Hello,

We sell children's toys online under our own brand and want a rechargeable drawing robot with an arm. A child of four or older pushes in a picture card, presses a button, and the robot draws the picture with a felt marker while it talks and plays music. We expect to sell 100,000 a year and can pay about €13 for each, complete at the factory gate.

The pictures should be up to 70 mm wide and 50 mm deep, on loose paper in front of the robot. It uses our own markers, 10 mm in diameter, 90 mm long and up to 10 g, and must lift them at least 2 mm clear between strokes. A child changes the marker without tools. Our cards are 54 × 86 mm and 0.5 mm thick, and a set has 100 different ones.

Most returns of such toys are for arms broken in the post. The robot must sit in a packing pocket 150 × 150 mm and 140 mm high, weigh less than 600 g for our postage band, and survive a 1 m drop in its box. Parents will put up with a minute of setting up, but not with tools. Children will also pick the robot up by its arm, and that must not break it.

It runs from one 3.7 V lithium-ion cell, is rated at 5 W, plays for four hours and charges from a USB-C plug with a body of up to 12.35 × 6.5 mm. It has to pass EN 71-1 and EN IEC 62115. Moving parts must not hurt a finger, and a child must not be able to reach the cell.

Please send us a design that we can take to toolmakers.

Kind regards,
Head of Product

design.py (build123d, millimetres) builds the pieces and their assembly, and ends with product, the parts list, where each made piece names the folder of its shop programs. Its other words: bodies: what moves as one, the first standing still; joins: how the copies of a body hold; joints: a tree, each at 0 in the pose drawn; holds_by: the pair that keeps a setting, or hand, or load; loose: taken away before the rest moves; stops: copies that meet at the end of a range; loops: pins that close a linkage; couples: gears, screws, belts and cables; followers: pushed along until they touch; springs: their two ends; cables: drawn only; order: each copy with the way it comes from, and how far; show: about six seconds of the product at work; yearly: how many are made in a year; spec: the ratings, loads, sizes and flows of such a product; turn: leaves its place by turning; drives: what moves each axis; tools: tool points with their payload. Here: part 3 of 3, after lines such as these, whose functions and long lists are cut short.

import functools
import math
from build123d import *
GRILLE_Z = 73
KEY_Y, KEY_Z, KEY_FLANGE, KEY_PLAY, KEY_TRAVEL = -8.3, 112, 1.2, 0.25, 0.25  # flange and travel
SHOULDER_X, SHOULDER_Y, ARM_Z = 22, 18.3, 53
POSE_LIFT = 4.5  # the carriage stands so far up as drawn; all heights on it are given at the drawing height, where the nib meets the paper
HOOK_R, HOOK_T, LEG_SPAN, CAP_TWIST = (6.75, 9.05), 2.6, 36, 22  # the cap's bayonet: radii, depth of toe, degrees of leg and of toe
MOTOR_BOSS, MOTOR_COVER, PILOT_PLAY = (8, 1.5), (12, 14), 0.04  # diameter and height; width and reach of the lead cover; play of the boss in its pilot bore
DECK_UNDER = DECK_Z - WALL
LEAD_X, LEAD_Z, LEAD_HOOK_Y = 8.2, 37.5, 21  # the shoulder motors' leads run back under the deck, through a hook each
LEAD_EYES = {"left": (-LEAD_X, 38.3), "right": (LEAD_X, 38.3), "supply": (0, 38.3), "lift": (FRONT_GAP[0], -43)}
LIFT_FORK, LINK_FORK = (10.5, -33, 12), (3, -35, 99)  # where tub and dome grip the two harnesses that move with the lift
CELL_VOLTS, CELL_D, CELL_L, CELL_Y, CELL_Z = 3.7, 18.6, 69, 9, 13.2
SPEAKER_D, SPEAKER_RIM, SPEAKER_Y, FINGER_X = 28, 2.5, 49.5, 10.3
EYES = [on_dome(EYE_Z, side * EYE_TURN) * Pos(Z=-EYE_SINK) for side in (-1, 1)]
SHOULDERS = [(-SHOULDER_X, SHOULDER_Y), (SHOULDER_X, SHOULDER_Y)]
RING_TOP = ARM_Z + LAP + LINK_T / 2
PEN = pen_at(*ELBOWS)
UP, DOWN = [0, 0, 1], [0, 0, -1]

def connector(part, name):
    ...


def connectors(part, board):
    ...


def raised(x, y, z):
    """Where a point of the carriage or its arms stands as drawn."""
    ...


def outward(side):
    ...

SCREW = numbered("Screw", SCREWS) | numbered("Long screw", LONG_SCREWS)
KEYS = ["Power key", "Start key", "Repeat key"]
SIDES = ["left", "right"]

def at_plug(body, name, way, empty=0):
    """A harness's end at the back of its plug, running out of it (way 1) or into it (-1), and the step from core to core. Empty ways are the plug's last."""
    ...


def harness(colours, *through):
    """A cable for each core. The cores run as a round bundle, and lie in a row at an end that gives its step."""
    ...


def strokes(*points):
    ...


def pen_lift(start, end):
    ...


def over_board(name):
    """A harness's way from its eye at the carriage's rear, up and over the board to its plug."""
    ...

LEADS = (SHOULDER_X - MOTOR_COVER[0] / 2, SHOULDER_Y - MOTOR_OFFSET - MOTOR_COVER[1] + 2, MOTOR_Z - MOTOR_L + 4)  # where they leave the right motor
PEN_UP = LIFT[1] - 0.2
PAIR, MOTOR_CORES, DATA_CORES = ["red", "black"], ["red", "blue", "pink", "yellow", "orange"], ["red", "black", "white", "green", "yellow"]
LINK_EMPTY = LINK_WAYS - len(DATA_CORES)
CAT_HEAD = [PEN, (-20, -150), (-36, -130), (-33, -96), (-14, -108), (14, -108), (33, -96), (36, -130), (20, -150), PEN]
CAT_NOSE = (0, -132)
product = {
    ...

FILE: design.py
    # Rails: USB 5 V 1 A -> TP4056 charger (charge board) -> resettable fuse, 1.5 A -> cell, 3.7 V, with its own protection and thermistor (cell harness).
    #   VBAT 3.7 V 1.2 A at most, 0.6 A on average: charge board -> motor board (supply harness) -> top board (link harness, the only one with 6-way plugs).
    #   +6V 0.5 A: switch Q1 and MT3608 step-up on the motor board, to the three motors' centre taps; past the driver's drop a half winding has 5.1 V and 0.085 A, and two at most are on in a motor.
    #   +3V3: one regulator on each of motor board and top board. Both stay on, so the lift's step count outlasts pause and sleep; sensors and reader are switched.
    # Left, right and lift motor: unipolar, as they are rated, from the ULN2003 arrays U2, U3 and U4, each by the motor's own five leads.
    # Shoulder angles: AS5600 U5 and U6 under the motor board, to the converter of its controller. Limit switch: SW1, to the same controller; it is sought once, at power-on, with the pen at its start place.
    # Keys: SW1 to SW3 on the top board. On pause or power its controller takes the enable line low, which opens Q1 and cuts the motors' rail.
    # Card reader: eight reflective sensors, lit one at a time and read by the top controller's converter against levels stored at the works (reader harness).
    # Speaker: class D bridge Q2 to Q5 on the top board, behind a feed resistor; no current in silence, 0.42 W at the loudest (speaker harness).
    "cables": [
        *harness(["red", "black", "white"], ["frame", [-CELL_L / 2, CELL_Y, CELL_Z + 4], [-1, 0, 0]], ["frame", [-41, 16.5, 19], [0, 1, 0.2]], ["frame", [-29, 27, 26], [1, 0.4, 0.5]],
                 ["frame", [-17, 32, 31.5], [1, 0, 0]], at_plug("frame", "charge cell", -1)),
        *harness(PAIR, at_plug("frame", "charge supply", 1), ["frame", [9, 38, 31], [-0.3, 1, 0]], ["frame", [0, 45, 30], [-1, 0, 0]], ["frame", [-5, 40, 31], [0, -1, 0.3]],
                 ["carriage", raised(0, 37.5, 38), [0.3, 0.2, 1]], *over_board("supply")),
        *[core for side, name in zip((-1, 1), SIDES) for core in
          harness(MOTOR_CORES, ["carriage", raised(side * LEADS[0], *LEADS[1:]), [-side, 0, 0]], ["carriage", raised(side * LEAD_X, 7, LEAD_Z - 2), [0, 1, 0.4]], ["carriage", raised(side * LEAD_X, LEAD_HOOK_Y - 4, LEAD_Z), [0, 1, 0]],
                  ["carriage", raised(side * LEAD_X, 32, LEAD_Z), [0, 1, 0]], *over_board(name))],
        *harness(MOTOR_CORES, ["frame", [MOTOR_COVER[0] / 2, *LIFT_FORK[1:]], [1, 0, 0]], ["frame", [LIFT_FORK[0] + 1.5, *LIFT_FORK[1:]], [1, 0, 0]], ["frame", [18, -35, 18], [0, -0.5, 1]],
                 ["frame", [7, -44.5, 25], [-1, -0.1, 0.2]], ["carriage", raised(*LEAD_EYES["lift"], DECK_UNDER - 3), UP], ["carriage", raised(*LEAD_EYES["lift"], 73), UP], ["carriage", raised(-9, -38, 79.5), [0, 1, 0]],
                 at_plug("carriage", "motor lift", -1)),
        # The link's loop takes up the lift, and lets it be plugged in with the dome tipped forward like a lid.
        *harness(DATA_CORES, at_plug("carriage", "motor link", 1, LINK_EMPTY), ["carriage", raised(29, -8, 80), [0.6, 0.8, 0.1]], ["carriage", raised(35, 3, 81), [1, 0.1, 0.1]], ["frame", [39, -5, 90], [-0.7, -1, 0.2]],
                 ["frame", [23, -18, 94], [-0.7, -1, 0.2]], ["frame", [LINK_FORK[0] + 3, *LINK_FORK[1:]], [-1, 0, 0]], ["frame", [LINK_FORK[0] - 3, *LINK_FORK[1:]], [-1, 0, 0]],
                 ["frame", [-19, -25, 94], [0, 1, -0.2]], ["frame", [-9, -16, 91.5], [1, 0, -0.1]], at_plug("frame", "top link", -1, LINK_EMPTY)),
        *harness(DATA_CORES, at_plug("frame", "top reader", 1), ["frame", [-20, 6, 91.5], [-1, 0.3, -0.1]], ["frame", [-32, 21, 88], [0, 1, 0]], ["frame", [-22, 31, 88], [1, 0.4, 0]],
                 ["frame", [-8, 38, 88.5], [1, 0.1, 0]], at_plug("frame", "reader code", -1)),
        *harness(PAIR, at_plug("frame", "top speaker", 1), ["frame", [20, 9, 92], [1, 0.6, -0.1]], ["frame", [31, 22, 89], [0, 1, 0]], ["frame", [20, 33, 89], [-1, 0.3, 0]],
                 ["frame", [9, 39, 87], [-0.6, 0.6, -0.4]], ["frame", [4, SPEAKER_Y - 3.2, GRILLE_Z + 8.5], [0, 1, -0.4], [-3.6, 0, 1.7]]),
    ],
    "order": [
        {"put": ["Tub-1"]},
        {"put": ["Guide rod-1", "Guide rod-2", "Guide rod-3"], "from": UP, "travel": 60},
        {"put": ["Cell foam-1"], "from": UP, "travel": 70},
        {"put": ["Cell-1"], "from": UP, "travel": 70},
        {"put": ["Cell strap-1", "Cell strap-2"], "from": UP, "travel": 60},
        {"put": SCREW["straps"], "from": UP, "travel": 60},
        {"group": "charger", "steps": [
            {"put": ["Charge board-1"]},
            {"put": ["USB socket-1", *connectors("Socket", "charge")], "from": UP, "travel": 15}]},
        {"put": ["@charger"], "path": [[0, -1.4, 0], [0, 0, 60]]},
        {"put": SCREW["charge board"], "from": UP, "travel": 60},
        {"put": connectors("Plug", "charge"), "from": UP, "travel": 60},
        {"group": "lift drive", "steps": [
            {"put": ["Motor bracket-1"]},
            {"put": ["Motor-3", "Motor shaft-3"], "from": [0, -1, 0], "travel": 20},
            {"put": SCREW["lift motor"], "from": [0, -1, 0], "travel": 30},
            {"put": ["Pinion-1"], "from": [0, 1, 0], "travel": 15}]},
        {"put": ["@lift drive"], "from": UP, "travel": 70},
        {"put": SCREW["bracket"], "from": UP, "travel": 60},
        # The carriage is built and wired complete. Each lead is laid sideways into its hook, eye or fork, so no plug passes through a hole.
        {"group": "carriage", "steps": [
            {"put": ["Carriage-1"]},
            {"put": ["Guide bush-1"], "from": UP, "travel": 15},
            {"put": ["Rack-1"], "from": DOWN, "travel": 35},
            {"put": SCREW["rack"], "from": UP, "travel": 25},
            {"put": ["Motor-1", "Motor shaft-1"], "from": DOWN, "travel": 40},
            {"put": ["Motor-2", "Motor shaft-2"], "from": DOWN, "travel": 40},
            {"put": SCREW["shoulder motors"], "from": DOWN, "travel": 30},
            {"put": ["Drive shaft-1", "Drive shaft-2"], "from": UP, "travel": 20},
            {"put": ["Inner arm-1", "Inner arm-2"], "from": UP, "travel": 20},
            {"put": ["Magnet-1", "Magnet-2"], "from": UP, "travel": 15},
            {"put": ["Upper deck-1"], "from": UP, "travel": 15},
            {"group": "motor board", "steps": [
                {"put": ["Motor board-1"]},
                {"put": connectors("Socket", "motor"), "from": UP, "travel": 15},
                {"put": ["Limit switch-1", "Limit plunger-1"], "from": DOWN, "travel": 15}]},
            {"put": ["@motor board"], "from": UP, "travel": 25},
            {"put": SCREW["motor board"], "from": UP, "travel": 20},
            {"put": [connector("Plug", f"motor {side}") for side in SIDES], "from": UP, "travel": 15}]},
        # It goes down its greased rods while the lift motor is jogged, so that the pinion rolls into the rack. The lift and supply leads hang over the tub's rim, in line with its notches.
        {"put": ["@carriage"], "from": UP, "travel": 50},
        {"put": [connector("Plug", f"motor {name}") for name in ("lift", "supply")], "from": UP, "travel": 15},
        {"group": "head", "steps": [
            {"put": ["Dome-1"]},
            {"put": ["Pod left-1"], "from": [-1, 0, 0], "travel": 20},
            {"put": ["Pod right-1"], "from": [1, 0, 0], "travel": 20},
            *[{"put": [f"{piece}-{k + 1}"], "from": list(Plane(place).z_dir), "travel": 15} for k, place in enumerate(EYES) for piece in ("Eye ring", "Eye lens")],
            {"put": [f"{name}-1" for name in KEYS], "from": DOWN, "travel": 75},
            {"group": "top board", "steps": [
                {"put": ["Top board-1"]},
                *[{"put": [f"Key switch-{k}", f"Key plunger-{k}"], "from": UP, "travel": 15} for k in (1, 2, 3)],
                {"put": connectors("Socket", "top"), "from": DOWN, "travel": 15}]},
            {"put": ["@top board"], "from": DOWN, "travel": 65},
            {"put": SCREW["top board"], "from": DOWN, "travel": 65},
            {"group": "reader", "steps": [
                {"put": ["Reader board-1"]},
                {"put": connectors("Socket", "reader"), "from": [0, 1, 0], "travel": 15},
                {"put": ["Card chute-1"], "from": [0, -1, 0], "travel": 15},
                {"put": SCREW["reader board"], "from": [0, 1, 0], "travel": 20},
                {"put": connectors("Plug", "reader"), "from": [0, 1, 0], "travel": 15}]},
            {"put": ["@reader"], "from": DOWN, "travel": 65},
            {"put": SCREW["chute"], "from": DOWN, "travel": 60},
            {"put": ["Speaker-1"], "from": DOWN, "travel": 40},
            {"put": connectors("Plug", "top"), "from": DOWN, "travel": 60}]},
        # The link hangs from its fork in the finished head, and is plugged in last.
        {"put": [connector("Plug", "motor link")], "from": UP, "travel": 15},
        {"put": ["@head"], "from": UP, "travel": 30},
        {"put": SCREW["shells"], "from": DOWN, "travel": 70},
        {"put": ["Base pad-1"], "from": DOWN, "travel": 10},
        *[step for k, side in enumerate(SIDES) for step in (
            {"put": [f"Collar-{k + 1}"], "turn": {"at": raised(*SHOULDERS[k], ARM_Z), "axis": outward(k), "angle": 90}, "from": outward(k), "travel": 15},
            {"put": [f"Curved arm {side}-1"], "from": outward(k), "travel": 15})],
        {"put": ["Upper forearm-1"], "from": UP, "travel": 15},
        {"put": ["Elbow cap-1"], "from": UP, "travel": 15},
        {"put": ["Lower forearm-1"], "from": DOWN, "travel": 20},
        {"put": ["Elbow cap-2"], "from": DOWN, "travel": 15},
        {"put": ["Pen sleeve-1"], "from": DOWN, "travel": 25},
        {"put": ["Marker-1", "Marker nib-1", "Marker plug-1"], "from": UP, "travel": 70},
        {"group": "cap", "steps": [
            {"put": ["Pen cap-1"]},
            {"put": ["Pen spring-1"], "from": DOWN, "travel": 50}]},
        {"put": ["@cap"], "turn": {"at": raised(*PEN, RING_TOP), "axis": UP, "angle": CAP_TWIST}, "from": UP, "travel": 50},
        {"put": ["Card-1"], "from": UP, "travel": 30},
    ],
    "show": [
        {"move": {"start key": KEY_TRAVEL}, "seconds": 0.15},
        {"move": {"start key": 0}, "seconds": 0.15},
        pen_lift(POSE_LIFT, 0),
        *strokes(*CAT_HEAD),
        pen_lift(0, PEN_UP),
        *strokes(PEN, CAT_NOSE),
    ],
    "spec": {"grams": 518, "volts": 3.7, "watts": 5, "run_hours": 4},
}
